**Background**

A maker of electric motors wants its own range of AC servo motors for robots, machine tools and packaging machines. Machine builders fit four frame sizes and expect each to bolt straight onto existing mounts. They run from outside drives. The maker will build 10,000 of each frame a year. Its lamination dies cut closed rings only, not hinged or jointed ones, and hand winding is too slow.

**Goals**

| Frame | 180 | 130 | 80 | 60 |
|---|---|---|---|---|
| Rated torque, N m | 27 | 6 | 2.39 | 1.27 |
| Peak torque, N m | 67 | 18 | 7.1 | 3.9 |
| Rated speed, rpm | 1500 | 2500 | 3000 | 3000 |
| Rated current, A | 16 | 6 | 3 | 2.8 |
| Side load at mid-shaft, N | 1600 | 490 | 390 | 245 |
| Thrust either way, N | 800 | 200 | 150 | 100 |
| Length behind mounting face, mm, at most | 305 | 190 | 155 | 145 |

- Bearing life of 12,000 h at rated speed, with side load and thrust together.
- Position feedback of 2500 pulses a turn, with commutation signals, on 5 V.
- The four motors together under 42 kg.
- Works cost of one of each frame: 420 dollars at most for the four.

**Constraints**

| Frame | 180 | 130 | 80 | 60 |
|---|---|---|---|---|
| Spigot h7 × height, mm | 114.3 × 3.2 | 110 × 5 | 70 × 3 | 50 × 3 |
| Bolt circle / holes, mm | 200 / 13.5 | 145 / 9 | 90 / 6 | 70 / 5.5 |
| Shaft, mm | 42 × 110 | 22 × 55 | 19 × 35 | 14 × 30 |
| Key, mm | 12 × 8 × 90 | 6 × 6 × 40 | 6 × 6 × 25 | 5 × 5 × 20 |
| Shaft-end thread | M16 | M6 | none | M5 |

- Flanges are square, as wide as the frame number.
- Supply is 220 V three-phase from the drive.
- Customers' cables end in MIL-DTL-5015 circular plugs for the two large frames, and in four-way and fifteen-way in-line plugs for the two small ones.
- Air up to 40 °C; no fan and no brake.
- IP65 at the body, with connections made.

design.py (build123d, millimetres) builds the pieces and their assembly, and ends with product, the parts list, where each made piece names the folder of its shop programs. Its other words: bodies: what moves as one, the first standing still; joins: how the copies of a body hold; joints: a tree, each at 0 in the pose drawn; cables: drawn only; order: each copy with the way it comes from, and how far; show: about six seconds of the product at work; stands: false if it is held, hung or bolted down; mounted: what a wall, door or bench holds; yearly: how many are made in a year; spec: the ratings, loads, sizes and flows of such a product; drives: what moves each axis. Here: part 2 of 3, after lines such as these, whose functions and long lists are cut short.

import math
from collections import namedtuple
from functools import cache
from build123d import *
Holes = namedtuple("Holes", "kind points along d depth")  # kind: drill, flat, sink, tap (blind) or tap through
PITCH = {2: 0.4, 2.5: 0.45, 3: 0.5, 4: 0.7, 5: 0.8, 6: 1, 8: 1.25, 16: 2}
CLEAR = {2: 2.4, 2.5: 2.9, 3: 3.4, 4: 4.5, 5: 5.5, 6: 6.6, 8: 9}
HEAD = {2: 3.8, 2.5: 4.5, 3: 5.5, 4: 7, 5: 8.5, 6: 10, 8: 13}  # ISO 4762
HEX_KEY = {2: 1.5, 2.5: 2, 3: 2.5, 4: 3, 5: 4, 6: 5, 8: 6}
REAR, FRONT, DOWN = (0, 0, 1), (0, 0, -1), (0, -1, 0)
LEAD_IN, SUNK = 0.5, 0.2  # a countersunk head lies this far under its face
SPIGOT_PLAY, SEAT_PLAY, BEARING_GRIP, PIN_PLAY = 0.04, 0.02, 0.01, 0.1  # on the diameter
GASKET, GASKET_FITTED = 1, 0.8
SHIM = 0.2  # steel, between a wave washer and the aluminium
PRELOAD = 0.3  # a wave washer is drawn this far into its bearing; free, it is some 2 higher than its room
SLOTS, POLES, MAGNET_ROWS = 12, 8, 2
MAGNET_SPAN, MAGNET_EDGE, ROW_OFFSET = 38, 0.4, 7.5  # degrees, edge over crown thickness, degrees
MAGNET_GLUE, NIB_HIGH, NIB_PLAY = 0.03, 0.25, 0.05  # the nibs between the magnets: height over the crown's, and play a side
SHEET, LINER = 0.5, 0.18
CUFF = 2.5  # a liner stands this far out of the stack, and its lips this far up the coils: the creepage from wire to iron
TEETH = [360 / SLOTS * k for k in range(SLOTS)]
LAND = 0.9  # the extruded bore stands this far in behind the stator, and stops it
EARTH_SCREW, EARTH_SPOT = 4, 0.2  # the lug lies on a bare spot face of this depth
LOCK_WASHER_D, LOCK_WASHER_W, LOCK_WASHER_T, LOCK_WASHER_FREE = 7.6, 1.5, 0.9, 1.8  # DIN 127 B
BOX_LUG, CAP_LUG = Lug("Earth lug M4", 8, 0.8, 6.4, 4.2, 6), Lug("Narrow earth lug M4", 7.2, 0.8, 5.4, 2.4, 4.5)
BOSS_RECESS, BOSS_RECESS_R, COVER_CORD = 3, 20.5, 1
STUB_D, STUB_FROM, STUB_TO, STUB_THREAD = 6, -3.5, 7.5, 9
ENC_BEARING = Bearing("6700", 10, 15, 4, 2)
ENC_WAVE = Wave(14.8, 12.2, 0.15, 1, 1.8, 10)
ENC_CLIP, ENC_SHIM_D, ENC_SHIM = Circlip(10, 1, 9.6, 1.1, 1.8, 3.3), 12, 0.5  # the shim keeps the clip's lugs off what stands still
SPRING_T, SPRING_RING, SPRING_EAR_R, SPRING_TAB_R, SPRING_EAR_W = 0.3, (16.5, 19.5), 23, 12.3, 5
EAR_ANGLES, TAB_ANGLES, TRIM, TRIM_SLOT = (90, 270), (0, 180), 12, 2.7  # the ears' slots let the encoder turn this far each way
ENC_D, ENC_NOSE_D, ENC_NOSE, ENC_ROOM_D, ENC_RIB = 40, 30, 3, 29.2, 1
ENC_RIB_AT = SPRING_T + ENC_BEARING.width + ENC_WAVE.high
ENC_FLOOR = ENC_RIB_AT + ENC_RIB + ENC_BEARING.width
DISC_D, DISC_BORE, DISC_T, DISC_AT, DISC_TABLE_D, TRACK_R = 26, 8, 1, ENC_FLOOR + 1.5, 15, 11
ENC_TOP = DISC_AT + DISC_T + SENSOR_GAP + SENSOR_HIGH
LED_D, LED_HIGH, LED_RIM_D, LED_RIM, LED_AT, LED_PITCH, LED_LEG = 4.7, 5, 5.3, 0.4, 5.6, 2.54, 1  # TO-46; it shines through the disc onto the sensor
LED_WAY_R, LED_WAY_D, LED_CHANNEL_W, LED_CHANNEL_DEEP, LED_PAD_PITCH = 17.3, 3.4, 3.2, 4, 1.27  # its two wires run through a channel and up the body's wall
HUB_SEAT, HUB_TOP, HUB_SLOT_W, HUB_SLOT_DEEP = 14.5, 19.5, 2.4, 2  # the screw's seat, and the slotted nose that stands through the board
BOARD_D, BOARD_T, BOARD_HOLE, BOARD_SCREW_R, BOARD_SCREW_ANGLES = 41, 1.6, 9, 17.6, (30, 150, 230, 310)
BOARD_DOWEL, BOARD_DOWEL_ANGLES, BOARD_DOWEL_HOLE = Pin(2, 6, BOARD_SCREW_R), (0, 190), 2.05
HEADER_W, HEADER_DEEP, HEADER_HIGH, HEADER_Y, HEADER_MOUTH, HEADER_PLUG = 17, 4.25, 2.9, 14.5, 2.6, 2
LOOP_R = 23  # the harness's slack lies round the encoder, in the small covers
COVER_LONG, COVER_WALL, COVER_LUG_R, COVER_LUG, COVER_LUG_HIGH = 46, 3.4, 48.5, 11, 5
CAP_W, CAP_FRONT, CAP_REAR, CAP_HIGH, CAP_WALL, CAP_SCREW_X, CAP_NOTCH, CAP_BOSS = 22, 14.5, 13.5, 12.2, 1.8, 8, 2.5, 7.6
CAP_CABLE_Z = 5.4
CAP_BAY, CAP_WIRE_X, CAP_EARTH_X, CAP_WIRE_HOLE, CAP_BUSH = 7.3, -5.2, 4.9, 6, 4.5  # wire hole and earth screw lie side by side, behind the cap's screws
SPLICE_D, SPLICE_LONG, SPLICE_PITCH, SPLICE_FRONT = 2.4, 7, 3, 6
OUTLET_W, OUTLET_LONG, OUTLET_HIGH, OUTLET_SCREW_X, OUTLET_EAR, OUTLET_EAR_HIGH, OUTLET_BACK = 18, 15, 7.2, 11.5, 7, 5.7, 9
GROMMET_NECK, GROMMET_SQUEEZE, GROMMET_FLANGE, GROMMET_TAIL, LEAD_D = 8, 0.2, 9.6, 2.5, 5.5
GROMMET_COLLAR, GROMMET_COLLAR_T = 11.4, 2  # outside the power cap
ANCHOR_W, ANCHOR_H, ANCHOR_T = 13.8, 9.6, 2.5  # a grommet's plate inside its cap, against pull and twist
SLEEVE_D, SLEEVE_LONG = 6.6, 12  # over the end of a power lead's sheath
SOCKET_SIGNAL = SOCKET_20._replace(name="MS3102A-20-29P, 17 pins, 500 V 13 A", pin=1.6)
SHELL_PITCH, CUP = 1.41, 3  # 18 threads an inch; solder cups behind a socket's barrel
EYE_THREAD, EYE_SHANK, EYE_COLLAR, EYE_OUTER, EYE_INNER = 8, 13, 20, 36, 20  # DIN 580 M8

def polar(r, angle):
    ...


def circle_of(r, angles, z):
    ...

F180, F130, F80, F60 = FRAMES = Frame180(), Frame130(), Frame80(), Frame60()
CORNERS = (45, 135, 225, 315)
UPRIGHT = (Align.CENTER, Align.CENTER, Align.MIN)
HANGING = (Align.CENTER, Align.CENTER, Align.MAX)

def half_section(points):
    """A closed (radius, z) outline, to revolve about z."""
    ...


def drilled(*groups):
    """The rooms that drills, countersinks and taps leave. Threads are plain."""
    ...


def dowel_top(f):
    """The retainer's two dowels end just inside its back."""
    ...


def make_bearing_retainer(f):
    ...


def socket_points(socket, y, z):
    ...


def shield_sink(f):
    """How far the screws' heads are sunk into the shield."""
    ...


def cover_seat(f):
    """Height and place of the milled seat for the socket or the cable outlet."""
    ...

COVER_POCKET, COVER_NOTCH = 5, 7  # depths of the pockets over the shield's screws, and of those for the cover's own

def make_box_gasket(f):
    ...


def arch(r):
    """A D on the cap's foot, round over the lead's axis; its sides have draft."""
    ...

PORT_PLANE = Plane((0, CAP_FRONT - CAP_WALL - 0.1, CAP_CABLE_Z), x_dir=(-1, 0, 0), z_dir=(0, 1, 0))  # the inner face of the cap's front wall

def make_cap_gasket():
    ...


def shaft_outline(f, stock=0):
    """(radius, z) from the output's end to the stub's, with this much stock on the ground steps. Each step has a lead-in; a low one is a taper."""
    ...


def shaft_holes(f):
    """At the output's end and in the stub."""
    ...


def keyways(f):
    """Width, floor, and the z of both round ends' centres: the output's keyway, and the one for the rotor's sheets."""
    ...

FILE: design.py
@cache
def make_shaft(f):  # the keyways lie along +x
    outline = shaft_outline(f)
    with BuildPart() as shaft:
        revolve(half_section([(0, outline[0][1]), *outline, (0, outline[-1][1])]), Axis.Z)
        groove = [(f.clip.groove / 2, f.bearing_at - f.clip.slot), (f.collar, f.bearing_at - f.clip.slot), (f.collar, f.bearing_at), (f.clip.groove / 2, f.bearing_at)]
        revolve(half_section(groove), Axis.Z, mode=Mode.SUBTRACT)
        for wide, floor, start, end in keyways(f):
            with BuildSketch(Plane.YZ.offset(floor)):
                with Locations((0, (start + end) / 2)):
                    SlotCenterToCenter(end - start, wide, rotation=90)
            extrude(amount=f.collar, mode=Mode.SUBTRACT)
        for holes in shaft_holes(f):
            add(drilled(*holes), mode=Mode.SUBTRACT)
    return shaft.part


def rotor_bore(f):
    """The sheets' bore, which only centres them, with the tongue that keys them to the shaft. A carbide die holds it to 0.01."""
    wide, deep = f.tongue
    with BuildSketch() as bore:
        Circle((f.seat - f.core_grip) / 2)
        with Locations((f.seat / 2 + 0.2, 0)):
            RectangleRounded(2 * deep, wide - 0.06, 0.3, mode=Mode.SUBTRACT)
    return bore.sketch


def rotor_windows(f):
    return circle_of(f.windows[0], [(k + 0.5) * 360 / POLES for k in range(POLES)], 0) if f.windows else []


@cache
def make_rotor_sheet(f):
    """Its nibs place the magnets. They stand half the rows' offset off the tongue, and the rear half of the pack is turned over."""
    with BuildPart() as sheet:
        with BuildSketch():
            Circle(f.core_r - MAGNET_GLUE)
            with PolarLocations(f.core_r, POLES, 180 / POLES - ROW_OFFSET / 2):
                RectangleRounded(2 * NIB_HIGH * f.magnet, 2 * (polar(f.core_r, 180 / POLES - MAGNET_SPAN / 2)[1] - NIB_PLAY), 0.25)
            add(rotor_bore(f), mode=Mode.SUBTRACT)
            if f.windows:
                with Locations(*rotor_windows(f)):
                    Circle(f.windows[1] / 2, mode=Mode.SUBTRACT)
        extrude(amount=SHEET)
    return sheet.part


def ring_outline(f):
    bore, rim, c = (f.seat - f.ring_grip) / 2, f.magnet_r - 0.3, 0.3
    return [(bore + c, 0), (rim - c, 0), (rim, c), (rim, f.ring - c), (rim - c, f.ring), (bore + c, f.ring), (bore, f.ring - c), (bore, c)]


@cache
def make_balancing_ring(f):  # each rotor's own balancing holes are left out
    with BuildPart() as ring:
        revolve(half_section(ring_outline(f)), Axis.Z)
    return ring.part


@cache
def make_magnet(f):  # a loaf, thin at its edges
    edge, a = f.core_r + MAGNET_EDGE * f.magnet, MAGNET_SPAN / 2
    with BuildPart() as magnet:
        with BuildSketch():
            with BuildLine():
                ThreePointArc(polar(f.core_r, -a), (f.core_r, 0), polar(f.core_r, a))
                Line(polar(f.core_r, a), polar(edge, a))
                ThreePointArc(polar(edge, a), (f.magnet_r, 0), polar(edge, -a))
                Line(polar(edge, -a), polar(f.core_r, -a))
            make_face()
        extrude(amount=f.stack / MAGNET_ROWS)
    return magnet.part


@cache
def make_rotor_band(f):
    with BuildPart() as band:
        with BuildSketch():
            Circle(f.magnet_r + f.band)
            Circle(f.magnet_r + 0.01, mode=Mode.SUBTRACT)
        extrude(amount=f.stack)
    return band.part


# ---------------------------------------------------------------- encoder

def hub_outlines():
    """The outside from the shaft's end of the hub, the bore for the stub, and from the nose the pocket for the screw's head."""
    journal, table, nose, bore = (ENC_BEARING.bore - SEAT_PLAY) / 2, DISC_TABLE_D / 2, DISC_BORE / 2 - 0.02, STUB_D / 2
    shoulder, pocket = ENC_SHIM_D / 2, HEAD[3] / 2 + 0.15
    return ([(journal - 0.3, STUB_FROM), (journal, STUB_FROM + 0.3), (journal, ENC_FLOOR), (shoulder, ENC_FLOOR), (shoulder, ENC_FLOOR + 0.5), (table, ENC_FLOOR + 0.5), (table, DISC_AT),
             (nose, DISC_AT), (nose, HUB_TOP - 0.3), (nose - 0.3, HUB_TOP)],
            [(bore + 0.4, STUB_FROM), (bore, STUB_FROM + 0.4), (bore, STUB_TO + 1), (CLEAR[3] / 2, STUB_TO + 1)],
            [(pocket, HUB_TOP), (pocket, HUB_SEAT), (CLEAR[3] / 2, HUB_SEAT)])


HUB_GROOVE = (SPRING_T - ENC_SHIM - ENC_CLIP.slot, SPRING_T - ENC_SHIM)


@cache
def make_encoder_hub():
    (outside, inside, pocket), (near, far), floor = hub_outlines(), HUB_GROOVE, ENC_CLIP.groove / 2
    with BuildPart() as hub:
        revolve(half_section(outside + pocket + inside[::-1]), Axis.Z)
        revolve(half_section([(floor, near), (8, near), (8, far), (floor, far)]), Axis.Z, mode=Mode.SUBTRACT)
        with Locations((0, 0, HUB_TOP)):  # a hollow key in this slot turns the disc to the poles, and holds it while the screw is tightened
            Box(DISC_D, HUB_SLOT_W, HUB_SLOT_DEEP, align=HANGING, mode=Mode.SUBTRACT)
    return hub.part


def encoder_body_outlines():
    """The outside, and the bores from the nose and from the rim."""
    seat, rib, rim, nose = (ENC_BEARING.outer + SEAT_PLAY) / 2, ENC_WAVE.inner / 2, ENC_D / 2, ENC_NOSE_D / 2
    behind = ENC_RIB_AT + ENC_RIB
    return ([(nose - 0.3, SPRING_T), (nose, SPRING_T + 0.3), (nose, ENC_NOSE), (rim - 0.3, ENC_NOSE), (rim, ENC_NOSE + 0.3), (rim, ENC_TOP)],
            [(seat + 0.3, SPRING_T), (seat, SPRING_T + 0.3), (seat, ENC_RIB_AT), (rib, ENC_RIB_AT)],
            [(ENC_ROOM_D / 2, ENC_TOP), (ENC_ROOM_D / 2, ENC_FLOOR), (seat + 0.3, ENC_FLOOR), (seat, ENC_FLOOR - 0.3), (seat, behind), (rib, behind), (rib, ENC_RIB_AT)])


def encoder_body_holes():
    """From the nose, and from the rim."""
    led = [(0, -TRACK_R, SPRING_T)]
    return ([Holes("tap", circle_of(SPRING_TAB_R, TAB_ANGLES, SPRING_T), REAR, 2, 4.5), Holes("drill", led, REAR, round(LED_D + 0.1, 1), ENC_FLOOR),
             Holes("flat", led, REAR, round(LED_RIM_D + 0.1, 1), LED_AT - SPRING_T)],
            [Holes("tap", circle_of(BOARD_SCREW_R, BOARD_SCREW_ANGLES, ENC_TOP), FRONT, 2, 5.2), Holes("drill", [(0, -LED_WAY_R, ENC_TOP)], FRONT, LED_WAY_D, ENC_TOP - ENC_NOSE),
             Holes("drill", circle_of(BOARD_DOWEL.r, BOARD_DOWEL_ANGLES, ENC_TOP), FRONT, BOARD_DOWEL.d, BOARD_DOWEL.length - BOARD_T)])


@cache
def make_encoder_body():
    outside, nose_bore, rim_bore = encoder_body_outlines()
    with BuildPart() as body:
        revolve(half_section(outside + rim_bore + nose_bore[-2::-1]), Axis.Z)
        for holes in encoder_body_holes():
            add(drilled(*holes), mode=Mode.SUBTRACT)
        with Locations((0, -TRACK_R, SPRING_T)):
            Box(LED_CHANNEL_W, ENC_D / 2, LED_CHANNEL_DEEP, align=(Align.CENTER, Align.MAX, Align.MIN), mode=Mode.SUBTRACT)
    return body.part


def spring_outline():
    """A ring with two slotted ears for the shield and, square to them, two tabs for the body: stiff in turning, soft along the shaft.

    It is a torque arm, and sits flat: it has nothing to press.
    """
    inner, outer = SPRING_RING
    arcs = [Edge.make_circle(SPRING_EAR_R, start_angle=a - TRIM, end_angle=a + TRIM) for a in EAR_ANGLES]
    with BuildSketch() as outline:
        Circle(outer)
        Rectangle(2 * SPRING_EAR_R, SPRING_EAR_W, rotation=EAR_ANGLES[0])
        Circle(inner, mode=Mode.SUBTRACT)
        with PolarLocations((SPRING_TAB_R + inner) / 2, 2, TAB_ANGLES[0]):
            SlotCenterToCenter(inner - SPRING_TAB_R, 4.8)
        for arc in arcs:
            SlotArc(arc, SPRING_EAR_W)
            SlotArc(arc, TRIM_SLOT, mode=Mode.SUBTRACT)
        with Locations(*circle_of(SPRING_TAB_R, TAB_ANGLES, 0)):
            Circle(1.1, mode=Mode.SUBTRACT)
    return outline.sketch


@cache
def make_encoder_spring():
    with BuildPart() as spring:
        extrude(spring_outline(), SPRING_T)
    return spring.part


@cache
def make_encoder_board():
    with BuildPart() as board:
        with BuildSketch():
            Circle(BOARD_D / 2)
            Circle(BOARD_HOLE / 2, mode=Mode.SUBTRACT)
            with Locations(*circle_of(BOARD_SCREW_R, BOARD_SCREW_ANGLES, 0)):
                Circle(1.1, mode=Mode.SUBTRACT)
            with Locations(*circle_of(BOARD_DOWEL.r, BOARD_DOWEL_ANGLES, 0)):
                Circle(BOARD_DOWEL_HOLE / 2, mode=Mode.SUBTRACT)
        extrude(amount=BOARD_T)
    return board.part


@cache
def make_code_disc():
    with BuildPart() as disc:
        with BuildSketch():
            Circle(DISC_D / 2)
            Circle(DISC_BORE / 2, mode=Mode.SUBTRACT)
        extrude(amount=DISC_T)
    return disc.part


@cache
def make_encoder_led():  # its rim lies under z = 0, and its legs are cut short
    with BuildPart() as led:
        Cylinder(LED_D / 2, LED_HIGH, align=UPRIGHT)
        fillet(led.faces().sort_by(Axis.Z)[-1].edges(), 1.2)
        Cylinder(LED_RIM_D / 2, LED_RIM, align=HANGING)
        with GridLocations(LED_PITCH, 0, 2, 1):
            Cylinder(0.22, LED_RIM + LED_LEG, align=HANGING)
    return led.part


@cache
def make_encoder_header():  # side entry, with the harness's keyed plug in it
    with BuildPart() as header:
        with Locations((0, HEADER_MOUTH - HEADER_DEEP / 2, 0)):
            Box(HEADER_W, HEADER_DEEP, HEADER_HIGH, align=UPRIGHT)
        with Locations((0, HEADER_MOUTH + HEADER_PLUG / 2, 0.4)):
            Box(HEADER_W - 1, HEADER_PLUG, HEADER_HIGH - 0.6, align=UPRIGHT)
    return header.part


# ---------------------------------------------------------------- bought parts

@cache
def make_cap_screw(d, length):  # ISO 4762
    with BuildPart() as screw:
        r, head = d / 2, HEAD[d] / 2
        revolve(half_section([(0, -length), (0.8 * r, -length), (r, 0.1 * d - length), (r, 0), (head, 0), (head, 0.9 * d), (0.9 * head, d), (0, d)]), Axis.Z)
        with BuildSketch(Plane.XY.offset(d)):
            RegularPolygon(HEX_KEY[d] / 2, 6, major_radius=False)
        extrude(amount=-0.55 * d, mode=Mode.SUBTRACT)
    return screw.part


@cache
def make_sunk_screw(d, length):  # ISO 10642
    with BuildPart() as screw:
        r, head = d / 2, 1.12 * d
        revolve(half_section([(0, -length), (0.8 * r, -length), (r, 0.1 * d - length), (r, r - head), (head, 0), (0, 0)]), Axis.Z)
        with BuildSketch():
            RegularPolygon(0.31 * d, 6, major_radius=False)
        extrude(amount=-0.4 * d, mode=Mode.SUBTRACT)
    return screw.part


def ball_row(b, play=0):
    """The track of the balls, which ties the rings to each other along the shaft."""
    with BuildSketch(Plane.XZ) as track:
        with Locations(((b.bore + b.outer) / 4, b.width / 2)):
            Circle(0.145 * (b.outer - b.bore) + play)
    return track.sketch


@cache
def make_inner_ring(b):
    with BuildPart() as ring:
        r, out, c = b.bore / 2, b.bore / 2 + 0.16 * (b.outer - b.bore), 0.3 + b.bore / 100
        revolve(half_section([(r + c, 0), (out, 0), (out, b.width), (r + c, b.width), (r, b.width - c), (r, c)]), Axis.Z)
        revolve(ball_row(b, 0.02), Axis.Z, mode=Mode.SUBTRACT)
    return ring.part


@cache
def make_outer_ring(b):  # with its sunk seals, and its balls as one ring
    with BuildPart() as ring:
        r, land, c, w = b.outer / 2, 0.16 * (b.outer - b.bore), 0.3 + b.bore / 100, b.width
        inner = b.bore / 2 + land + 0.05
        revolve(half_section([(inner, 0.4), (r - land, 0.4), (r - land, 0), (r - c, 0), (r, c), (r, w - c), (r - c, w), (r - land, w), (r - land, w - 0.4), (inner, w - 0.4)]), Axis.Z)
        revolve(ball_row(b), Axis.Z)
    return ring.part


@cache
def make_shaft_seal(s):  # DIN 3760, its air side on z = 0
    r, h, w = s.shaft / 2, (s.outer - s.shaft) / 2, s.width
    case = [(0.3, 0.12), (0.36, 0), (0.55, 0), (0.58, 0.06), (0.68, 0.06), (0.71, 0)] if s.case != "steel" else [(0.26, 0.2), (0.28, 0)]
    outline = [*case, (0.95, 0), (1, 0.1), (1, 0.88), (0.93, 1), (0.78, 1), (0.75, 0.3), (0.42, 0.3), (0.3, 0.5), (0.36, 0.9), (0.2, 0.95), (0, 0.72), (0.15, 0.4), (0, 0.2), (0, 0.12)]
    with BuildPart() as seal:
        revolve(half_section([(r + a * h, b * w) for a, b in outline]), Axis.Z)
    return seal.part


@cache
def make_circlip(c):
    r = c.groove / 2
    with BuildPart() as clip:
        with BuildSketch():
            with Locations((0, 0.2 * c.band)):
                Circle(r + 0.8 * c.band)
            with Locations((0, -r - c.lug / 2 + 0.6)):
                RectangleRounded(2.6 * c.lug, c.lug + 1.2, 0.3 * c.lug)
            Circle(r, mode=Mode.SUBTRACT)
            Rectangle(0.6 * c.lug, 2 * r + 10, align=(Align.CENTER, Align.MAX), mode=Mode.SUBTRACT)
            with Locations((-0.8 * c.lug, -r - c.lug / 2), (0.8 * c.lug, -r - c.lug / 2)):
                Circle(0.22 * c.lug, mode=Mode.SUBTRACT)
        extrude(amount=c.thick)
    return clip.part


@cache
def make_wave_washer(w):
    wave = (w.high + PRELOAD - w.thick) / 2
    edge = lambda d: Edge.make_spline([(*polar(d / 2, a), wave + wave * math.cos(math.radians(3 * a))) for a in range(0, 360, 10)], periodic=True)
    with BuildPart() as washer:
        extrude(Face.make_surface_from_curves(edge(w.inner), edge(w.outer)), amount=w.thick, dir=(0, 0, 1))
    return washer.part


@cache
def make_spring_pin(p):  # as fitted, from z = 0 down
    with BuildPart() as pin:
        Cylinder(p.d / 2, p.length, align=HANGING)
        chamfer(pin.edges().filter_by(GeomType.CIRCLE), 0.1 * p.d)
        Hole(0.3 * p.d)
        Box(p.d, 0.12 * p.d, p.length, align=(Align.MIN, Align.CENTER, Align.MAX), mode=Mode.SUBTRACT)
    return pin.part


@cache
def make_shim(inner, outer, thick=SHIM):
    with BuildPart() as shim:
        Cylinder(outer / 2, thick, align=UPRIGHT)
        Hole(inner / 2)
    return shim.part


@cache
def make_lock_washer():  # pressed flat
    with BuildPart() as washer:
        Cylinder(LOCK_WASHER_D / 2, LOCK_WASHER_T, align=UPRIGHT)
        Hole(LOCK_WASHER_D / 2 - LOCK_WASHER_W)
        with Locations(Location((LOCK_WASHER_D / 2, 0, LOCK_WASHER_T / 2), (30, 0, 0))):  # the slanting split
            Box(LOCK_WASHER_D / 2, 0.3, 4 * LOCK_WASHER_T, mode=Mode.SUBTRACT)
    return washer.part


@cache
def make_o_ring(bore, cord):
    with BuildPart() as ring:
        Torus((bore + cord) / 2, cord / 2)
    return ring.part


@cache
def make_key(k):  # DIN 6885 form A, or with one square end in an open keyway; it starts at x = 0
    with BuildPart() as key:
        with BuildSketch():
            with Locations((k.length / 2, 0)):
                SlotOverall(k.length, k.width)
            if not k.back:
                Rectangle(k.width, k.width, align=(Align.MIN, Align.CENTER))
        extrude(amount=k.high)
        chamfer(key.faces().sort_by(Axis.Z)[-1].edges(), 0.3)
    return key.part


@cache
def make_eye_bolt():
    wire = (EYE_OUTER - EYE_INNER) / 2
    with BuildPart() as bolt:
        r, collar = EYE_THREAD / 2, EYE_COLLAR / 2
        revolve(half_section([(0, -EYE_SHANK), (r - 0.7, -EYE_SHANK), (r, 0.7 - EYE_SHANK), (r, 0), (collar, 0), (collar, 3.5), (collar - 1.5, 5), (3, 7), (0, 7)]), Axis.Z)
        with Locations(Location((0, 0, EYE_OUTER / 2 + 1), (90, 0, 0))):
            Torus((EYE_OUTER - wire) / 2, wire / 2 - 0.3)
    return bolt.part


def socket_holes(s):
    with BuildSketch() as plate:
        RectangleRounded(s.flange, s.flange, (s.flange - s.pitch) / 2)
        with GridLocations(s.pitch, s.pitch, 2, 2):
            Circle(CLEAR[s.screw] / 2, mode=Mode.SUBTRACT)
    return plate.sketch


def pin_points(s):
    if s is SOCKET_SIGNAL:
        return circle_of(s.pin_pitch, range(0, 360, 30), 0) + circle_of(4, range(0, 360, 72), 0)
    return circle_of(s.pin_pitch / math.sqrt(2), CORNERS, 0)


@cache
def make_socket(s):  # its flange lies on z = 0
    top, r, floor = s.thick + s.high, s.shell / 2, s.thick + 3
    turns = int((s.high - 4) / SHELL_PITCH)
    ridges = [(r - 0.6 * (k % 2), floor + k * SHELL_PITCH / 2) for k in range(2 * turns)]  # the coupling thread, as rings
    with BuildPart() as socket:
        extrude(socket_holes(s), s.thick)
        revolve(half_section([(0, -s.deep), (s.barrel / 2, -s.deep), (s.barrel / 2, 0), (r - 0.6, 0), (r - 0.6, floor - 0.7), *ridges, (r - 0.6, top - 0.4), (r - 1, top),
                              (r - 2.6, top), (r - 2.6, floor), (0, floor)]), Axis.Z)
        with Locations((0, r - 3, floor)):
            Box(2.4, 1.6, s.high - 5, align=UPRIGHT)  # the key
        with Locations(*pin_points(s)):
            if s is SOCKET_SIGNAL:
                Cylinder(s.pin / 2, top - 3, align=UPRIGHT)
            else:
                Hole(s.pin / 2)
    return socket.part


@cache
def make_socket_pin(s):
    with BuildPart() as pin:
        with Locations((0, 0, -s.deep - CUP)):
            Cylinder(s.pin / 2, s.deep + CUP + s.thick + s.high - 1.5, align=UPRIGHT)
        fillet(pin.faces().sort_by(Axis.Z)[-1].edges(), 0.45 * s.pin)
    return pin.part


@cache
def make_socket_gasket(s):
    with BuildPart() as gasket:
        extrude(socket_holes(s), GASKET)
        Hole(s.barrel / 2 + 0.3)
    return gasket.part


@cache
def make_grommet():  # moulded onto the encoder's lead; its neck runs from z = 0 through the outlet's roof, which squeezes it
    neck, flange, bore = GROMMET_NECK / 2 + GROMMET_SQUEEZE, GROMMET_FLANGE / 2, LEAD_D / 2
    with BuildPart() as grommet:
        with BuildSketch():
            RectangleRounded(ANCHOR_W, ANCHOR_H, 1.2)
        extrude(amount=-ANCHOR_T)
        revolve(half_section([(0, 0), (neck, 0), (neck, CAP_WALL), (flange, CAP_WALL), (flange, CAP_WALL + 1), (bore + 0.8, CAP_WALL + GROMMET_TAIL), (0, CAP_WALL + GROMMET_TAIL)]), Axis.Z)
        Hole(bore)
    return grommet.part


@cache
def make_power_grommet():  # moulded onto the power lead; the cap's screws squeeze its D-shaped neck between the front wall and the gasket
    face = CAP_WALL + GROMMET_COLLAR_T
    with BuildPart() as grommet:
        with BuildSketch():
            RectangleRounded(ANCHOR_W, ANCHOR_H, 1.2)
        extrude(amount=-ANCHOR_T)
        extrude(arch(GROMMET_NECK / 2 + GROMMET_SQUEEZE), CAP_WALL, REAR)
        extrude(Plane.XY.offset(CAP_WALL) * arch(GROMMET_COLLAR / 2), GROMMET_COLLAR_T, REAR)
        with Locations((0, 0, face)):
            Cone(GROMMET_FLANGE / 2, LEAD_D / 2 + 0.8, GROMMET_TAIL, align=UPRIGHT)
        Hole(LEAD_D / 2)
    return grommet.part


@cache
def make_sleeve(bore, outside, length):
    with BuildPart() as sleeve:
        Cylinder(outside / 2, length, align=UPRIGHT)
        chamfer(sleeve.edges().filter_by(GeomType.CIRCLE), 0.2)
        Hole(bore / 2)
    return sleeve.part


@cache
def make_wire_bush(hole, length):  # lines a hole for the leads, from z = 0 down
    with BuildPart() as bush:
        Cylinder(hole / 2 + 0.02, length, align=HANGING)
        Cylinder(hole / 2 + 0.35, 0.6, align=UPRIGHT)
        Hole(hole / 2 - 0.45)
    return bush.part


@cache
def make_earth_lug(size):  # a ring terminal whose barrel stands upright, on +x, on a tongue that steps out of the spot face
    _, ring, thick, reach, barrel, high = size
    step = EARTH_SPOT + 0.1
    with BuildPart() as lug:
        Cylinder(ring / 2, thick, align=UPRIGHT)
        with BuildSketch(Plane.XY.offset(step)):
            with Locations((reach / 2, 0)):
                SlotCenterToCenter(reach, barrel)
        extrude(amount=thick - step)
        Hole(EARTH_SCREW / 2 + 0.15)
        with BuildSketch(Plane.XY.offset(thick)):
            with Locations((reach, 0)):
                Circle(barrel / 2 - 0.05)
                Circle(barrel / 2 - 0.4, mode=Mode.SUBTRACT)
        extrude(amount=high - thick)
    return lug.part


PLUG_PITCH, PLUG_BACK, PLUG_NOSE, PLUG_RIB = 4.2, 13, 10, 1


@cache
def make_plug(columns, rows):  # a latching crimp housing on z = 0; the wires enter at x = 0; its contacts are left out
    wide, high = columns * PLUG_PITCH + 1.4, rows * PLUG_PITCH + 1.4
    with BuildPart() as plug:
        Box(PLUG_BACK, wide, high, align=(Align.MIN, Align.CENTER, Align.MIN))
        Box(1.5 * PLUG_RIB, wide + 2 * PLUG_RIB, high + PLUG_RIB, align=(Align.MIN, Align.CENTER, Align.MIN))  # the rim that the fingers pull on
        with Locations((0, 0, high / 2)):  # a rib along each side
            Box(PLUG_BACK, wide + PLUG_RIB, PLUG_RIB, align=(Align.MIN, Align.CENTER, Align.CENTER))
        with BuildSketch(Plane.YZ.offset(PLUG_BACK)):
            with Locations((0, high / 2)):
                with GridLocations(PLUG_PITCH, PLUG_PITCH, columns, rows):
                    RectangleRounded(3.7, 3.7, 0.6)
                    Circle(1, mode=Mode.SUBTRACT)
        extrude(amount=PLUG_NOSE)
        with BuildSketch(Plane.XZ):  # the latch
            Polygon((9, high), (12, high), (12, high + 1), (18, high + 1), (18, high + 0.3), (20, high + 1.4), (20, high + 2.2), (2, high + 2.6), (2, high + 1.4), (9, high + 1.2), align=None)
        extrude(amount=2, both=True)
    return plug.part


# ---------------------------------------------------------------- where each copy lies, what joins it, and when it goes in

PLACES, JOINS, ORDER, CABLES, BODIES = {}, [], [], [], {"frame": []}


def motor_place(f):
    return Location((*f.stands_at, f.half), (0, 0, f.yaw)) * Location(Plane((0, 0, 0), x_dir=(-1, 0, 0), z_dir=(0, 1, 0)))


def point(f, p):
    return [round(v, 3) for v in (motor_place(f) * Pos(*p)).position]


def way(f, v):
    return [round(c, 6) for c in ((motor_place(f) * Pos(*v)).position - motor_place(f).position).normalized()]


def put(f, name, *places, turns=False):
    """Lays copies of a piece into a motor, and gives their names."""
    known = PLACES.setdefault(name, [])
    names = [f"{name}-{len(known) + k + 1}" for k in range(len(places))]
    known += [motor_place(f) * Rot(0, 0, f.key.angle * turns) * place for place in places]
    BODIES.setdefault(f"rotor {f.side}" if turns else "frame", []).extend(names)
    return names


def join(how, these, that):
    JOINS.extend([name, that, how] for name in these)


def step(f, names, source, travel):
    return {"put": list(names), "from": way(f, source), "travel": travel}


def along(z):
    return Pos(0, 0, z)


def facing_front(z):
    return Location(Plane((0, 0, z), x_dir=(1, 0, 0), z_dir=FRONT))


def on_top(y, z, x=0):
    return Location(Plane((x, y, z), x_dir=(1, 0, 0), z_dir=(0, 1, 0)))


def screws(f, size, length, points, into, kind="Screw", turns=False):
    """Screws that go into the work at these points, and their step of the order."""
    # Every screw is set in thread locker, which also seals the holes that are tapped through a wall
    back = tuple(-c for c in into)
    names = put(f, f"{kind} M{size}x{length}", *[Location(Plane(p, z_dir=back)) for p in points], turns=turns)
    return step(f, names, back, length + 2)


def stack_up(f, sheets):
    """Sheets with a bonding varnish, laid one on the other."""
    JOINS.extend([a, b, "glue"] for a, b in zip(sheets, sheets[1:]))


UP = (0, 1, 0)


def stator(f):
    n, middle = f.side, f.stack_at + f.stack / 2
    all_round = lambda name, turn: put(f, f"{name} {n}", *[Rot(0, 0, a + turn) * along(middle) for a in TEETH])
    sheets = put(f, f"Stator sheet {n}", *[along(f.stack_at + SHEET * k) for k in range(f.sheets)])
    front, rear = put(f, f"End insulator {n}", facing_front(f.stack_at), along(f.stack_end))
    liners, coils, wedges = all_round("Slot liner", 180 / SLOTS), all_round("Coil", 0), all_round("Slot wedge", 180 / SLOTS)
    stack_up(f, sheets)
    for this, that in ((front, sheets[0]), (rear, sheets[-1]), *zip(wedges, liners)):
        join("glue", [this], that)  # impregnating varnish
    join("tie", coils, rear)  # each is wound round its tooth, the liners and both insulators, and varnished to them
    steps = [{"put": sheets[:1]}, *[step(f, [sheet], REAR, 1) for sheet in sheets[1:]], step(f, liners, REAR, f.stack + 2 * CUFF),
             step(f, [front], FRONT, 2 * CUFF), step(f, [rear], REAR, 2 * CUFF), {"put": coils, "in_place": "wound"}, step(f, wedges, REAR, f.stack + 30)]
    return {"group": f"stator {n}", "steps": steps}, sheets


def bearing(f, b, z, shaft, how="press"):
    inner, = put(f, f"Bearing {b.name} inner", along(z), turns=True)
    outer, = put(f, f"Bearing {b.name} outer", along(z))
    join(how, [inner], shaft)
    return inner, outer


def spring_pins(f, pin, places, into, source):
    names = put(f, f"Spring pin {pin.d}x{pin.length}", *places)
    join("press", names, into)
    return step(f, names, source, pin.length + 1)


def rotor(f):
    n, tail = f.side, f.boss_z + STUB_TO + 1
    shaft, = put(f, f"Shaft {n}", along(0), turns=True)
    rings = put(f, f"Balancing ring {n}", along(f.stack_at - f.ring), along(f.stack_end), turns=True)
    sheets = put(f, f"Rotor sheet {n}", *[along(f.stack_at + SHEET * k) if k < f.sheets / MAGNET_ROWS else facing_front(f.stack_at + SHEET * (k + 1)) for k in range(f.sheets)], turns=True)
    poles = [[360 / POLES * k + ROW_OFFSET * (row - 0.5) for k in range(POLES)] for row in range(MAGNET_ROWS)]  # north and south by turns
    rows = [put(f, f"Magnet {n}", *[Rot(0, 0, a) * along(f.stack_at + row * f.stack / MAGNET_ROWS) for a in angles], turns=True) for row, angles in enumerate(poles)]
    laid_on = [step(f, [magnet], (*polar(1, f.key.angle + a), 0), f.magnet + 1) for row, angles in zip(rows, poles) for magnet, a in zip(row, angles)]
    band, = put(f, f"Rotor band {n}", along(f.stack_at), turns=True)
    join("press", rings + sheets, shaft)
    stack_up(f, sheets)
    for ring, row, sheet in zip(rings, rows, (sheets[0], sheets[-1])):
        join("glue", [ring], sheet)  # holds the aluminium ring when it is hot
        join("glue" if f.box else "magnet", row, sheet)
    join("tie", [band], rows[0][0])  # it is wound over all sixteen magnets, and cured
    pack = {"group": f"rotor pack {n}", "steps": [{"put": sheets[:1]}, *[step(f, [sheet], REAR, 1) for sheet in sheets[1:]]]}
    steps = [{"put": [shaft]}, step(f, rings[:1], REAR, tail - f.stack_at + f.ring), step(f, [f"@rotor pack {n}"], REAR, tail - f.stack_at),
             *laid_on, step(f, rings[1:], REAR, tail - f.stack_end), {"put": [band], "in_place": "wound"},
             step(f, bearing(f, f.rear, f.rear_at, shaft), REAR, tail - f.rear_at),
             step(f, put(f, f"Bearing retainer {n}", along(f.hub_end)), FRONT, f.shaft_out + f.hub_end + 6),
             step(f, bearing(f, f.front, f.bearing_at, shaft), FRONT, f.shaft_out + f.hub_end + 1),
             step(f, put(f, f"Circlip {f.clip.shaft}", along(f.bearing_at - f.clip.thick), turns=True), FRONT, f.shaft_out + f.bearing_at + 1)]
    return [pack, {"group": f"rotor {n}", "steps": steps}], shaft


def encoder(f):
    z = f.boss_z
    hub, = put(f, "Encoder hub", along(z), turns=True)
    body, = put(f, "Encoder body", along(z))
    # All four rings slide on, so that no force goes through the balls. Three are bonded; the wave washer preloads the pair by the fourth.
    first, second = (bearing(f, ENC_BEARING, z + at, hub, "glue") for at in (SPRING_T, ENC_FLOOR - ENC_BEARING.width))
    led = put(f, "Encoder LED", Pos(0, -TRACK_R, z + LED_AT))
    disc, = put(f, "Code disc", along(z + DISC_AT), turns=True)
    board, = put(f, "Encoder board", along(z + ENC_TOP))
    header, = put(f, "Encoder header", Pos(0, HEADER_Y, z + ENC_TOP + BOARD_T))
    join("glue", [second[1], *led], body)
    join("glue", [disc], hub)  # centred on its track before the glue sets
    join("solder", [header], board)
    steps = [{"put": [body]}, step(f, led, FRONT, 11), spring_pins(f, BOARD_DOWEL, [Pos(*p) for p in circle_of(BOARD_DOWEL.r, BOARD_DOWEL_ANGLES, z + ENC_TOP + BOARD_T)], body, REAR),
             step(f, second, REAR, 11), step(f, [hub], REAR, 20), step(f, put(f, f"Wave washer {ENC_BEARING.outer}", along(z + ENC_RIB_AT - ENC_WAVE.high - PRELOAD)), FRONT, 10),
             step(f, first, FRONT, 9), step(f, put(f, f"Shim {ENC_BEARING.bore}", along(z + SPRING_T - ENC_SHIM), turns=True), FRONT, 5),
             step(f, put(f, f"Circlip {ENC_CLIP.shaft}", along(z + HUB_GROOVE[1] - ENC_CLIP.thick), turns=True), FRONT, 5), step(f, [disc], REAR, 9),
             step(f, put(f, "Encoder spring", along(z)), FRONT, 5), screws(f, 2, 4, circle_of(SPRING_TAB_R, TAB_ANGLES, z), REAR),
             step(f, [f"@board {f.side}"], REAR, 6), screws(f, 2, 6, circle_of(BOARD_SCREW_R, BOARD_SCREW_ANGLES, z + ENC_TOP + BOARD_T), FRONT)]
    return [{"group": f"board {f.side}", "steps": [{"put": [board]}, step(f, [header], REAR, 3)]}, {"group": f"encoder {f.side}", "steps": steps}]


def socket_on(f, s, name, y, z, screw_long):
    """A gasket, a socket and its four screws on a seat at height y."""
    seat = on_top(y + GASKET_FITTED, z)
    unit = put(f, name, seat)
    if s is not SOCKET_SIGNAL:
        unit += put(f, f"{name} pin", *[seat * Pos(*p) for p in pin_points(s)])
    return [step(f, put(f, f"Socket gasket {s.flange:.0f}", on_top(y, z)), UP, 3), step(f, unit, UP, s.deep + CUP + 2),
            screws(f, s.screw, screw_long, socket_points(s, y + GASKET_FITTED + s.thick, z), DOWN)]


def lug_place(f):
    """The earth lug's barrel lies toward the socket's earth pin, or toward the middle of the cap."""
    x, y, z = f.earth_point
    return on_top(y - EARTH_SPOT, z, x) * Rot(0, 0, math.copysign(90, z - f.box.at) if f.box else 180)


def earth(f, length):
    """The lug bears on bare metal, under a spring lock washer that is captive on its screw."""
    washer = lug_place(f) * along(f.lug.thick)
    return [step(f, put(f, f.lug.name, lug_place(f)), UP, 7), step(f, put(f, "Lock washer M4", washer), UP, 7),
            screws(f, EARTH_SCREW, length, [(washer * along(LOCK_WASHER_T)).position], DOWN)]


def wire_bush(f, wall, hole, length, y, z, x=0):
    bush = put(f, f"Wire bush {hole}x{length}", on_top(y, z, x))
    join("press", bush, wall)
    return step(f, bush, UP, length + 1)


def power_box(f, housing):
    n, b, (at, hole) = f.side, f.box, f.wire_hole
    steps = [wire_bush(f, housing, hole, round(f.half - f.bore_r + 2), f.half, at), *earth(f, 8),
             step(f, put(f, f"Box gasket {n}", on_top(f.half, b.at)), UP, 8), step(f, put(f, f"Connector box {n}", on_top(f.half + GASKET_FITTED, b.at)), UP, 10),
             *socket_on(f, f.socket, f"Power socket {n}", f.half + GASKET_FITTED + b.high, b.at, f.box_screw_long)]
    if f.eyes:
        steps.append(step(f, put(f, "Eye bolt", *[on_top(f.half, z, x) for x, z in f.eyes]), UP, EYE_SHANK + 1))
    return steps


def splice_points(f):
    """The front ends of the crimps for U, V and W; the earth core takes the fourth corner of their square."""
    high = f.half + GASKET_FITTED + CAP_CABLE_Z
    return [(a * SPLICE_PITCH / 2, high + b * SPLICE_PITCH / 2, f.cap_at - SPLICE_FRONT) for a, b in ((1, -1), (-1, 1), (-1, -1), (1, 1))]


def power_lead(f, housing):
    """The lead is laid on the gasket, earthed and crimped to the winding's tails in the open; then the cap comes down over it."""
    foot = f.half + GASKET_FITTED
    seat = on_top(foot, f.cap_at)
    return [wire_bush(f, housing, CAP_WIRE_HOLE, CAP_BUSH, f.half, f.cap_at + CAP_BAY, CAP_WIRE_X), step(f, put(f, "Cap gasket", on_top(f.half, f.cap_at)), UP, 5),
            step(f, put(f, "Power grommet", seat * Location(PORT_PLANE)), UP, 5), *earth(f, 6),
            step(f, put(f, "Crimp splice", *[Pos(*p) for p in splice_points(f)[:3]]), UP, 12), step(f, put(f, "Power cap", seat), UP, CAP_HIGH + 1),
            screws(f, 2.5, 14, [(x, foot + CAP_HIGH - CAP_NOTCH, f.cap_at) for x in (-CAP_SCREW_X, CAP_SCREW_X)], DOWN)]

def outlet_with_lead(f, place):
    """The lead is drawn through from inside before it gets its plug; gives the group's name."""
    shell, bush = put(f, "Encoder outlet", place), put(f, "Grommet", place * along(OUTLET_HIGH - CAP_WALL))
    join("snap", bush, shell[0])
    ORDER.append({"group": f"encoder outlet {f.side}", "steps": [{"put": shell}, step(f, bush, DOWN, OUTLET_HIGH + GROMMET_TAIL + 1)]})
    return [f"@encoder outlet {f.side}"]


def wired_cover(f):
    """The cover gets its socket or its lead aside; the harness is plugged into the board as the cover goes on."""
    cover, (y, z) = put(f, "Encoder cover 130" if f.box else f"Encoder cover {f.side}", along(f.cover_at)), cover_seat(f)
    z += f.cover_at
    if f.box:
        steps = socket_on(f, SOCKET_SIGNAL, "Encoder socket", y, z, 8)
    else:
        outlet = outlet_with_lead(f, on_top(y + GASKET_FITTED, z))
        steps = [wire_bush(f, *cover, CAP_WIRE_HOLE, CAP_BUSH, y, z), step(f, put(f, "Outlet gasket", on_top(y, z)), UP, 3), step(f, outlet, UP, 3),
                 screws(f, 2.5, 10, [(x, y + GASKET_FITTED + OUTLET_EAR_HIGH, z) for x in (-OUTLET_SCREW_X, OUTLET_SCREW_X)], DOWN)]
    return {"group": f"cover {f.side}", "steps": [{"put": cover}, *steps]}


def motor(f):
    n, long = f.side, f.housing_end - f.neck
    housing, = put(f, f"Housing {n}", along(0))
    flange, = put(f, f"Flange {n}", along(0))
    carrier, = put(f, f"Seal carrier {n}", along(0))
    seal = put(f, f"Shaft seal {f.seal.shaft}", along(f.seal_at))
    wound, sheets = stator(f)
    turning, shaft = rotor(f)
    _, floor, *_ = keyways(f)[0]
    key = put(f, f"Key {n}", Location(Plane((floor, 0, f.key.back - f.shaft_out), x_dir=REAR, z_dir=(1, 0, 0))), turns=True)
    join("press", sheets, housing)  # shrunk in, the housing at 180 C
    join("press", seal, carrier)
    join("press", key, shaft)
    o_ring = lambda r, cord, z: put(f, f"O-ring {2 * r:.0f}x{cord}", along(z))
    join("glue", [carrier], flange)  # retaining compound, which also seals the seat; it covers no screw, and stays in when a bearing is changed
    # The retainer's rim stands out past the rotor: by it the retainer is set on its dowels, and held there while the screws go in.
    if f.box:
        draw = screws(f, f.retainer_screw, f.retainer_long, circle_of(f.retainer_r, f.retainer_angles, f.hub_end + f.retainer[2] - SUNK), FRONT, "Sunk screw")
    else:
        draw = screws(f, f.retainer_screw, f.retainer_long, circle_of(f.retainer_r, f.retainer_angles, f.dish[-2][1]), REAR, "Sealing screw")
    front = [{"put": [flange]}, spring_pins(f, f.dowel, [Pos(*p) for p in circle_of(f.dowel.r, f.dowel_angles, dowel_top(f))], flange, REAR), step(f, [carrier], FRONT, 12),
             step(f, o_ring(f.bore_r, f.cord, f.neck + 0.7 * f.cord), REAR, 16), step(f, [f"@rotor {n}"], REAR, f.shaft_out + f.hub_end + 7), draw, step(f, seal, FRONT, f.shaft_out + 6)]
    rear = [{"put": put(f, f"Rear shield {n}", along(0))}, step(f, o_ring(f.bore_r, f.cord, f.housing_end - 0.7 * f.cord), FRONT, 20),
            step(f, put(f, f"Shim {f.rear.outer}", along(f.seat_floor - SHIM)), FRONT, f.rear.width + 5),
            step(f, put(f, f"Wave washer {f.rear.outer}", along(f.seat_floor - SHIM - f.wave.high - PRELOAD)), FRONT, f.rear.width + 5)]
    cover_seal = put(f, "Cover gasket", along(f.shield_end)) if f.box else o_ring(f.cover_bore_r, COVER_CORD, f.shield_end + 0.7 * COVER_CORD)
    ORDER.extend([wound, *turning, {"group": f"front {n}", "steps": front}, {"group": f"rear {n}", "steps": rear}, *encoder(f), wired_cover(f)])
    steps = [
        {"put": [housing]}, spring_pins(f, f.pin, [on_top(f.half, f.pin_at)], housing, UP), step(f, [f"@stator {n}"], FRONT, long),
        *(power_box if f.box else power_lead)(f, housing),  # while both ends are open, and the winding's tails can be reached
        step(f, [f"@rear {n}"], REAR, 25), screws(f, f.screw, f.rear_screw_long, f.screw_points(f.shield_end - shield_sink(f)), FRONT),
        step(f, [f"@front {n}"], FRONT, f.boss_z), screws(f, f.screw, f.screw_long, f.screw_points(f.screw + 0.5), REAR),
        step(f, key, (*polar(1, f.key.angle), 0), f.key.high), step(f, [f"@encoder {n}"], REAR, 12),
        # Direct current locks the rotor on a pole; the hub is turned to the U track's edge and screwed tight, and the ears' slots trim the rest.
        screws(f, 3, 14, [(0, 0, f.boss_z + HUB_SEAT)], FRONT, turns=True), screws(f, 2.5, 4, circle_of(SPRING_EAR_R, EAR_ANGLES, f.boss_z + SPRING_T), FRONT),
        step(f, cover_seal, REAR, 26), step(f, [f"@cover {n}"], REAR, 26),
        screws(f, 4, 12, circle_of(COVER_LUG_R, CORNERS, f.cover_at + COVER_LUG_HIGH), FRONT) if f.box else screws(f, 3, f.cover_screw_long, f.screw_points(f.end - COVER_NOTCH, -1), FRONT)]
    ORDER.extend([{"group": f"motor {n}", "steps": steps}, step(f, [f"@motor {n}"], UP, 250)])


# ---------------------------------------------------------------- wiring

def cable(f, d, colour, *stations):
    """A lead through (point, direction) stations; a bare point takes its direction from its neighbours."""
    points = [Vector(s[0] if len(s) == 2 else s) for s in stations]
    through = []
    for k, (s, p) in enumerate(zip(stations, points)):
        heading = s[1] if len(s) == 2 else tuple(points[min(k + 1, len(points) - 1)] - points[max(k - 1, 0)])
        through.append(["frame", point(f, tuple(p)), way(f, heading)])
    CABLES.append({"d": d, "finish": f"{colour} plastic", "through": through})


PHASES = (("red", 60), ("blue", 90), ("black", 120))  # U, V, W, and the coil at which each enters


def winding_links(f):  # coils in series are wound in one run; other links, the tails and the star are crimped on and sleeved before the varnish
    d, width = round(0.6 * f.wire, 1), f.root - f.shoe
    for lane, (colour, first) in enumerate(PHASES):
        r = f.shoe + width * (0.25 + 0.25 * lane)
        for start in range(first, first + 270, 90):
            cable(f, d, colour, *[(*polar(r, start + a), f.head_z(r) + d * lift) for a, lift in ((2, 0.5), (24, 0.8), (45, 0.8), (66, 0.8), (88, 0.5))])
    r = f.shoe + 0.88 * width
    for start in (range(120, 450, 30) if f.parallel else (330, 0)):
        cable(f, d, "white", *[(*polar(r, start + a), f.head_z(r) + d * lift) for a, lift in ((2, 0.5), (15, 0.7), (28, 0.5))])


def phase_tail(f, first, x, z):
    """From the hole in the housing to a phase's first coil."""
    r = f.shoe + 0.37 * (f.root - f.shoe)
    start, end = Vector(x, f.bore_r - LAND, z), Vector(*polar(r, first), f.head_z(r) + f.wire / 2)
    chord = (end - start).normalized()
    return [(tuple(start), DOWN), (tuple(end), tuple(chord * 2 * chord.dot(Vector(DOWN)) - Vector(DOWN)))]


def led_wires(f):  # from the LED's legs to their pads on the board, glued into their channel with the LED
    legs, bend = f.boss_z + LED_AT - LED_RIM - LED_LEG, (LED_WAY_R - TRACK_R) / 2
    for colour, side in (("red", 0.5), ("black", -0.5)):
        x = side * LED_PAD_PITCH
        cable(f, 0.6, colour, ((side * LED_PITCH, -TRACK_R, legs), FRONT), ((side * (LED_PITCH + LED_PAD_PITCH) / 2, -TRACK_R - bend, legs - bend), DOWN),
              ((x, -LED_WAY_R, legs), REAR), ((x, -LED_WAY_R, f.boss_z + ENC_TOP), REAR))


EARTH = "green and yellow"
SIGNALS = ("grey", "red", "black", *2 * ("blue", "violet", "pink"), *2 * ("brown", "white", "orange"))  # screen, +5 V, 0 V; A, B, Z; U, V, W


def slack(f, k, start, outlet):
    """A core's spare length, by which the cover comes off: a fold behind the board, or one turn round the encoder."""
    x, y, z = start
    if f.box:
        return [((x, y, z + 7), DOWN), ((x, -12, z + 7), DOWN), ((x, -12, z + 14), UP), ((x, y + 3, z + 14), UP)]
    r, lane = LOOP_R + 0.7 * (k % 3 - 1), 0.7 * (k // 3 - 2)
    heights = ((62, z), (0, z - 6), (-60, z - 8), (-120, z - 8), (-180, outlet - 4), (-235, outlet))
    return [((*polar(r, angle), high + lane), (*polar(1, angle - 90), 0)) for angle, high in heights]


def harness(f, z, spread, *heights):
    """The encoder's 15 cores, from the header's plug to the socket's pins, or gathered into the lead"""
    for k, (colour, (x, across, _)) in enumerate(zip(SIGNALS, sorted(pin_points(SOCKET_SIGNAL), reverse=True)[1:])):
        start = (7 - k, HEADER_Y + HEADER_MOUTH + HEADER_PLUG, f.boss_z + ENC_TOP + BOARD_T + 1.6)
        cable(f, 0.7, colour, (start, UP), *slack(f, k, start, z), *[((spread * x, high, z - spread * across), UP) for high in heights])


def wiring(f):  # the cores under a box are some 50 longer than drawn, for soldering to the socket, and lie coiled there
    winding_links(f)
    led_wires(f)
    barrel = (tuple((lug_place(f) * Pos(f.lug.reach, 0, f.lug.high)).position), DOWN)
    y, z = cover_seat(f)
    z += f.cover_at
    if f.box:
        s, (hole, _) = f.socket, f.wire_hole
        cups, p = f.half + 2 * GASKET_FITTED + f.box.high - s.deep - CUP, s.pin_pitch / 2
        for (colour, first), (x, dz), lane in zip(PHASES, ((p, p), (-p, -p), (-p, p)), (1, 0, -1)):
            x_hole = 1.05 * f.wire * lane
            cable(f, f.wire, colour, ((x, cups, f.box.at + dz), DOWN), ((x_hole, f.half, hole + 1), DOWN), *phase_tail(f, first, x_hole, hole + 1))
        cable(f, f.wire, EARTH, ((p, cups, f.box.at - p), DOWN), barrel)
        harness(f, z, 1, y + GASKET_FITTED - SOCKET_SIGNAL.deep)
        return
    high, inside, hole = f.half + GASKET_FITTED + CAP_CABLE_Z, f.cap_at - PORT_PLANE.origin.Y + ANCHOR_T, f.cap_at + CAP_BAY + 0.3
    *cores, earth_core = [[((x / 2, (high + up) / 2, inside), REAR), ((x, up, front), REAR), ((x, up, front + SPLICE_LONG), REAR)] for x, up, front in splice_points(f)]
    for (colour, first), core, lane in zip(PHASES, cores, (1, 0, -1)):  # a core and its tail meet inside their splice
        x_hole = CAP_WIRE_X + 1.05 * f.wire * lane
        cable(f, f.wire, colour, *core, ((x_hole, f.half, hole), DOWN), *phase_tail(f, first, x_hole, hole))
    cable(f, f.wire, EARTH, *earth_core, barrel)
    grommet = y + GASKET_FITTED + OUTLET_HIGH - CAP_WALL - ANCHOR_T
    harness(f, z, 0.18, y - 3, grommet)
    power, signal = FLYING_LEADS[f]
    for lead, name, rows, start in ((power, "Power plug", 2, [((0, high, inside), FRONT), ((0, high, inside - 8), FRONT)]), (signal, "Encoder plug", 3, [((0, grommet, z), UP), ((0, grommet + 6, z), UP)])):
        *run, (x, back, turn) = lead
        heading = (math.cos(math.radians(turn)), 0, math.sin(math.radians(turn)))
        plug = Location(Plane((x, -f.half, back), x_dir=heading, z_dir=UP))
        ORDER.append(step(f, put(f, name, plug), UP, 20))
        middle = (rows * PLUG_PITCH + 1.4) / 2
        if name == "Encoder plug":
            cable(f, LEAD_D, "black", *start, *run, (tuple((plug * Pos(0, 0, middle)).position), heading))
            continue
        end = Vector(run[-1])
        last = (end - Vector(run[-2])).normalized()
        ORDER.append(step(f, put(f, "Shrink sleeve", Location(Plane(end, z_dir=-last))), UP, 20))
        cable(f, LEAD_D, "black", *start, *run[:-2], *[(p, tuple(last)) for p in run[-2:]])
        for colour, (side, up) in zip(("red", "blue", "black", EARTH), ((-1, -1), (1, -1), (-1, 1), (1, 1))):  # the four cores, past the sheath's end
            cable(f, 2, colour, (tuple(end + Vector(0, up, -side)), tuple(last)),
                  (tuple((plug * Pos(0, side * PLUG_PITCH / 2, middle + up * PLUG_PITCH / 2)).position), heading))


FLYING_LEADS = {
    F80: (((6, 50, 48), (20, 49, 34), (44, 30, 30), (62, 12, 37), (70, -8, 50), (68, -29, 72), (56, -37, 110), (36, -37, 142), (4, -37, 149), (-24, -36.7, 148), (-36, -36.7, 151), (-58, 163, 155)),
          ((0, 60, 124), (3, 64, 111), (11, 63, 96), (22, 56, 78), (37, 43, 62), (52, 27, 54), (70, 4, 58), (77, -22, 78), (72, -37, 108), (60, -37, 160), (34, -36, 188), (-2, 195, 185))),
    F60: (((8, 40, 46), (23, 45, 32), (47, 39, 26), (72, 23, 28), (95, 4, 38), (107, -12, 52), (107, -24, 67), (98, -27, 78), (89, -26.7, 85), (78, -26.7, 91), (60, 96, 170)),
          ((0, 49, 114), (3, 55.5, 104), (9, 59, 90), (21, 56, 76), (38, 45.5, 64), (54, 33, 58), (70, 17, 56), (84, 0, 59), (95, -18, 73), (93, -26, 90), (80, -26, 107), (58, 120, 165))),
}

for frame in FRAMES:
    motor(frame)
    wiring(frame)


# ---------------------------------------------------------------- the product

A380, BLACK = "aluminium A380", "#17171a paint"
PIECES = {}


def made(name, material, finish, **more):
    PIECES[name] = {"folder": name.lower().replace(" ", "_"), "material": material, "finish": finish, **more}


def bought(name, sold_as, finish, material=None, grams=None, **more):
    PIECES[name] = {"bought": sold_as, "finish": finish, **({"material": material} if material else {}), **({"grams": grams} if grams else {}), **more}


def bought_bearing(b):
    listed = b.name.startswith(("600", "620")) and b.bore <= 25
    for ring, share in (("inner", 0.3), ("outer", 0.7)):
        bought(f"Bearing {b.name} {ring}", f"BEARING {b.name}" if listed else f"ball bearing {b.name}-2RS, {b.bore} x {b.outer} x {b.width}", "steel",
               *(() if listed else ("bearing steel 100Cr6", round(share * b.grams, 1))))


def bought_wave_washer(b, w):
    bought(f"Wave washer {b.outer}", f"wave spring washer for bearing {b.name}, {w.outer} x {w.inner} x {w.thick}, {w.newtons} N, free height {w.free}", "blackened steel", "spring steel", flexible=True)


def bought_circlip(c):
    bought(f"Circlip {c.shaft}", f"shaft circlip DIN 471 {c.shaft} x {c.thick}, groove {c.groove} x {c.slot}", "blackened steel", "spring steel", flexible=True)


for f in FRAMES:
    n = f.side
    made(f"Flange {n}", "aluminium A356" if f.box else A380, "aluminium")
    made(f"Seal carrier {n}", A380, BLACK)
    made(f"Bearing retainer {n}", "structural steel S355", "zinc steel")
    made(f"Housing {n}", "aluminium 6063-T6", BLACK)
    made(f"Rear shield {n}", A380, BLACK)
    made(f"Stator sheet {n}", "electrical steel M400-50A", "grey steel")
    made(f"End insulator {n}", "PBT-GF30 V0", "white plastic")
    made(f"Shaft {n}", "steel C45", "steel")
    made(f"Rotor sheet {n}", "electrical steel M400-50A", "grey steel")
    made(f"Balancing ring {n}", "aluminium 6061-T6", "aluminium")
    if f is not F180:
        made(f"Encoder cover {n}", A380, BLACK)
    if f.box:
        made(f"Connector box {n}", A380, BLACK)
        made(f"Box gasket {n}", "rubber NBR", "black rubber")
        bought(f"Power socket {n}", f"circular socket {f.socket.name}", BLACK, "aluminium", f.socket.grams)
        bought(f"Power socket {n} pin", f"circular socket {f.socket.name}", "brass", "brass")
        bought(f"Socket gasket {f.socket.flange:.0f}", f"flange gasket for a {f.socket.flange:.0f} mm circular socket, {GASKET} thick", "black rubber", "rubber NBR")
    bought(f"Slot liner {n}", f"slot liner, aramid paper {LINER} mm, class H", "#e8dcb0 plastic", "aramid paper", flexible=True)
    bought(f"Slot wedge {n}", f"slot wedge and phase separator, pultruded glass polyester strip {f.lane} mm, class F", "#c8b878 plastic", "glass fibre")
    bought(f"Coil {n}", f"stator coil, {f.turns} turns of {f.strand} enamelled copper wire, class F, 220 V {f.amps / (4 if f.parallel else 1):g} A", "copper", "copper", f.coil_grams)  # the wire is bought, and wound in the shop
    bought(f"Magnet {n}", f"arc magnet NdFeB {f.grade}, nickel-plated", "nickel", "NdFeB", f.magnet_grams)
    bought(f"Rotor band {n}", "glass banding tape, resin-bonded", "#d8c890 plastic", "glass fibre")
    bought(f"Key {n}", f"parallel key {f.key.width} x {f.key.high} x {f.key.length}, DIN 6885 form {'A' if f.key.back else 'AB'}", "steel", "steel C45")
    rubber = "FKM" if f.seal.case == "red-brown" else "NBR"
    bought(f"Shaft seal {f.seal.shaft}", f"rotary shaft seal {f.seal.shaft} x {f.seal.outer} x {f.seal.width}, type {'BS' if f.seal.case == 'steel' else 'AS'}, {rubber}",
           {"red-brown": "#6e3424 rubber", "steel": "steel", "black": "black rubber"}[f.seal.case], f"rubber {rubber}", f.seal.grams)
    w = f.wave
    bought_wave_washer(f.rear, w)
    bought(f"Shim {f.rear.outer}", f"bearing shim {w.inner} x {w.outer} x {SHIM}", "steel", "spring steel")
    bought_bearing(f.front)
    bought_bearing(f.rear)
    bought_circlip(f.clip)

made("Power cap", "PBT-GF30 V0", "black plastic")
made("Encoder outlet", "PBT-GF30 V0", "black plastic")
made("Cover gasket", "rubber NBR", "black rubber")
made("Cap gasket", "rubber NBR", "black rubber")
made("Outlet gasket", "rubber NBR", "black rubber")
made("Encoder hub", "brass C360", "brass")
made("Encoder body", "aluminium 6061-T6", "aluminium")
made("Encoder spring", "stainless spring steel 301", "stainless steel", flexible=True)
made("Encoder board", "FR4", "green plastic")
bought_bearing(ENC_BEARING)
bought_circlip(ENC_CLIP)
bought_wave_washer(ENC_BEARING, ENC_WAVE)
bought(f"Shim {ENC_BEARING.bore}", f"bearing shim {ENC_BEARING.bore} x {ENC_SHIM_D} x {ENC_SHIM}", "steel", "spring steel")
bought("Code disc", f"code disc for the iC-PT2613, chrome on clear glass, 1250 lines (2500 pulses), index and 8-pole commutation tracks, {DISC_D} x {DISC_BORE} x {DISC_T}", "clear", "glass", 1.2)
bought("Encoder LED", "infrared LED iC-TL85, 850 nm, TO-46 with collimating lens, 1.5 V 100 mA", "nickel", "steel", 0.3)
bought("Encoder header", "board header JST SM15B-SRSS-TB with its SH plug, 15 pins", "white plastic", "PA6", 0.5)
bought("Encoder socket", f"circular socket {SOCKET_SIGNAL.name}", BLACK, "aluminium", SOCKET_SIGNAL.grams)
bought("Grommet", f"cable grommet with strain relief and anchor plate, moulded onto a {LEAD_D} PUR lead, for an {GROMMET_NECK} hole in a {CAP_WALL} wall", "black rubber", "TPU")
bought("Power grommet", f"cable grommet with strain relief, anchor plate and D-shaped neck, moulded onto a {LEAD_D} PUR lead, for an {GROMMET_NECK} notch in a {CAP_WALL} wall", "black rubber", "TPU")
bought("Crimp splice", "insulated butt splice terminal, 0.5 mm2, 300 V 9 A, crimped", "red plastic", "copper", 0.1)
bought("Shrink sleeve", f"heat-shrink sleeve on a {LEAD_D} cable, {SLEEVE_LONG} long", "black plastic", "polyolefin", 0.1)
bought("Lock washer M4", f"spring lock washer M4, DIN 127 B, 4.1 x {LOCK_WASHER_D} x {LOCK_WASHER_T}, free height {LOCK_WASHER_FREE}", "zinc steel", "spring steel", 0.2)
for lug in (BOX_LUG, CAP_LUG):
    bought(lug.name, f"ring terminal M{EARTH_SCREW}, {lug.ring} wide, bent 90 degrees, tinned copper, crimped", "tin", "copper")
bought("Power plug", "cable plug, 4 pins, 4.2 mm pitch, 600 V 9 A", "black plastic", "PA6", 4)
bought("Encoder plug", "cable plug, 15 pins, 4.2 mm pitch, 600 V 4 A", "black plastic", "PA6", 10)
bought("Eye bolt", "eye bolt DIN580 M8, 140 kg, stainless A2", "stainless steel", "stainless steel 304", 55,
       threads=[{"male": True, "d": EYE_THREAD, "pitch": PITCH[EYE_THREAD], "from": [0, 0, 0], "to": [0, 0, -EYE_SHANK]}])
for name in PLACES:
    kind, _, size = name.rpartition(" ")
    if kind in ("Screw", "Sunk screw", "O-ring"):
        bought(name, {"Screw": "ISO4762", "Sunk screw": "ISO10642", "O-ring": "ORING"}[kind] + f" {size}", "black rubber" if kind == "O-ring" else "blackened steel")
    elif kind == "Sealing screw":
        d, length = map(float, size[1:].split("x"))
        bought(name, f"self-sealing socket cap screw {size}, with an O-ring under its head", "blackened steel", "bolt steel 23MnB4",
               threads=[{"male": True, "d": d, "pitch": PITCH[d], "from": [0, 0, 0], "to": [0, 0, -length]}])
    elif kind == "Spring pin":
        bought(name, f"slotted spring pin ISO 8752 {size.replace('x', ' x ')}, heavy duty", "blackened steel", "spring steel")
    elif kind == "Wire bush":
        bought(name, f"flanged insulating bush for a {size.replace('x', ' hole, ')} long", "white plastic", "PA6")

if __name__ == "__main__":
    assembly = Compound(children=[
        *[place * make_balancing_ring(F60) for place in PLACES["Balancing ring 60"]],  # Balancing ring 60
        *[place * make_balancing_ring(F80) for place in PLACES["Balancing ring 80"]],  # Balancing ring 80
        *[place * make_balancing_ring(F130) for place in PLACES["Balancing ring 130"]],  # Balancing ring 130
        *[place * make_balancing_ring(F180) for place in PLACES["Balancing ring 180"]],  # Balancing ring 180
        *[place * make_inner_ring(F60.rear) for place in PLACES["Bearing 6001 inner"]],  # Bearing 6001 inner
        *[place * make_outer_ring(F60.rear) for place in PLACES["Bearing 6001 outer"]],  # Bearing 6001 outer
        *[place * make_inner_ring(F60.front) for place in PLACES["Bearing 6202 inner"]],  # Bearing 6202 inner
        *[place * make_outer_ring(F60.front) for place in PLACES["Bearing 6202 outer"]],  # Bearing 6202 outer
        *[place * make_inner_ring(F80.front) for place in PLACES["Bearing 6204 inner"]],  # Bearing 6204 inner
        *[place * make_outer_ring(F80.front) for place in PLACES["Bearing 6204 outer"]],  # Bearing 6204 outer
        *[place * make_inner_ring(F180.rear) for place in PLACES["Bearing 6206 inner"]],  # Bearing 6206 inner
        *[place * make_outer_ring(F180.rear) for place in PLACES["Bearing 6206 outer"]],  # Bearing 6206 outer
        *[place * make_inner_ring(F180.front) for place in PLACES["Bearing 6209 inner"]],  # Bearing 6209 inner
        *[place * make_outer_ring(F180.front) for place in PLACES["Bearing 6209 outer"]],  # Bearing 6209 outer
        *[place * make_inner_ring(F130.front) for place in PLACES["Bearing 6305 inner"]],  # Bearing 6305 inner
        *[place * make_outer_ring(F130.front) for place in PLACES["Bearing 6305 outer"]],  # Bearing 6305 outer
        *[place * make_inner_ring(ENC_BEARING) for place in PLACES["Bearing 6700 inner"]],  # Bearing 6700 inner
        *[place * make_outer_ring(ENC_BEARING) for place in PLACES["Bearing 6700 outer"]],  # Bearing 6700 outer
        *[place * make_bearing_retainer(F60) for place in PLACES["Bearing retainer 60"]],  # Bearing retainer 60
        *[place * make_bearing_retainer(F80) for place in PLACES["Bearing retainer 80"]],  # Bearing retainer 80
        *[place * make_bearing_retainer(F130) for place in PLACES["Bearing retainer 130"]],  # Bearing retainer 130
        *[place * make_bearing_retainer(F180) for place in PLACES["Bearing retainer 180"]],  # Bearing retainer 180
        *[place * make_box_gasket(F130) for place in PLACES["Box gasket 130"]],  # Box gasket 130
        *[place * make_box_gasket(F180) for place in PLACES["Box gasket 180"]],  # Box gasket 180
        *[place * make_cap_gasket() for place in PLACES["Cap gasket"]],  # Cap gasket
        *[place * make_circlip(ENC_CLIP) for place in PLACES["Circlip 10"]],  # Circlip 10
        *[place * make_circlip(F60.clip) for place in PLACES["Circlip 15"]],  # Circlip 15
        *[place * make_circlip(F80.clip) for place in PLACES["Circlip 20"]],  # Circlip 20
        *[place * make_circlip(F130.clip) for place in PLACES["Circlip 25"]],  # Circlip 25
        *[place * make_circlip(F180.clip) for place in PLACES["Circlip 45"]],  # Circlip 45
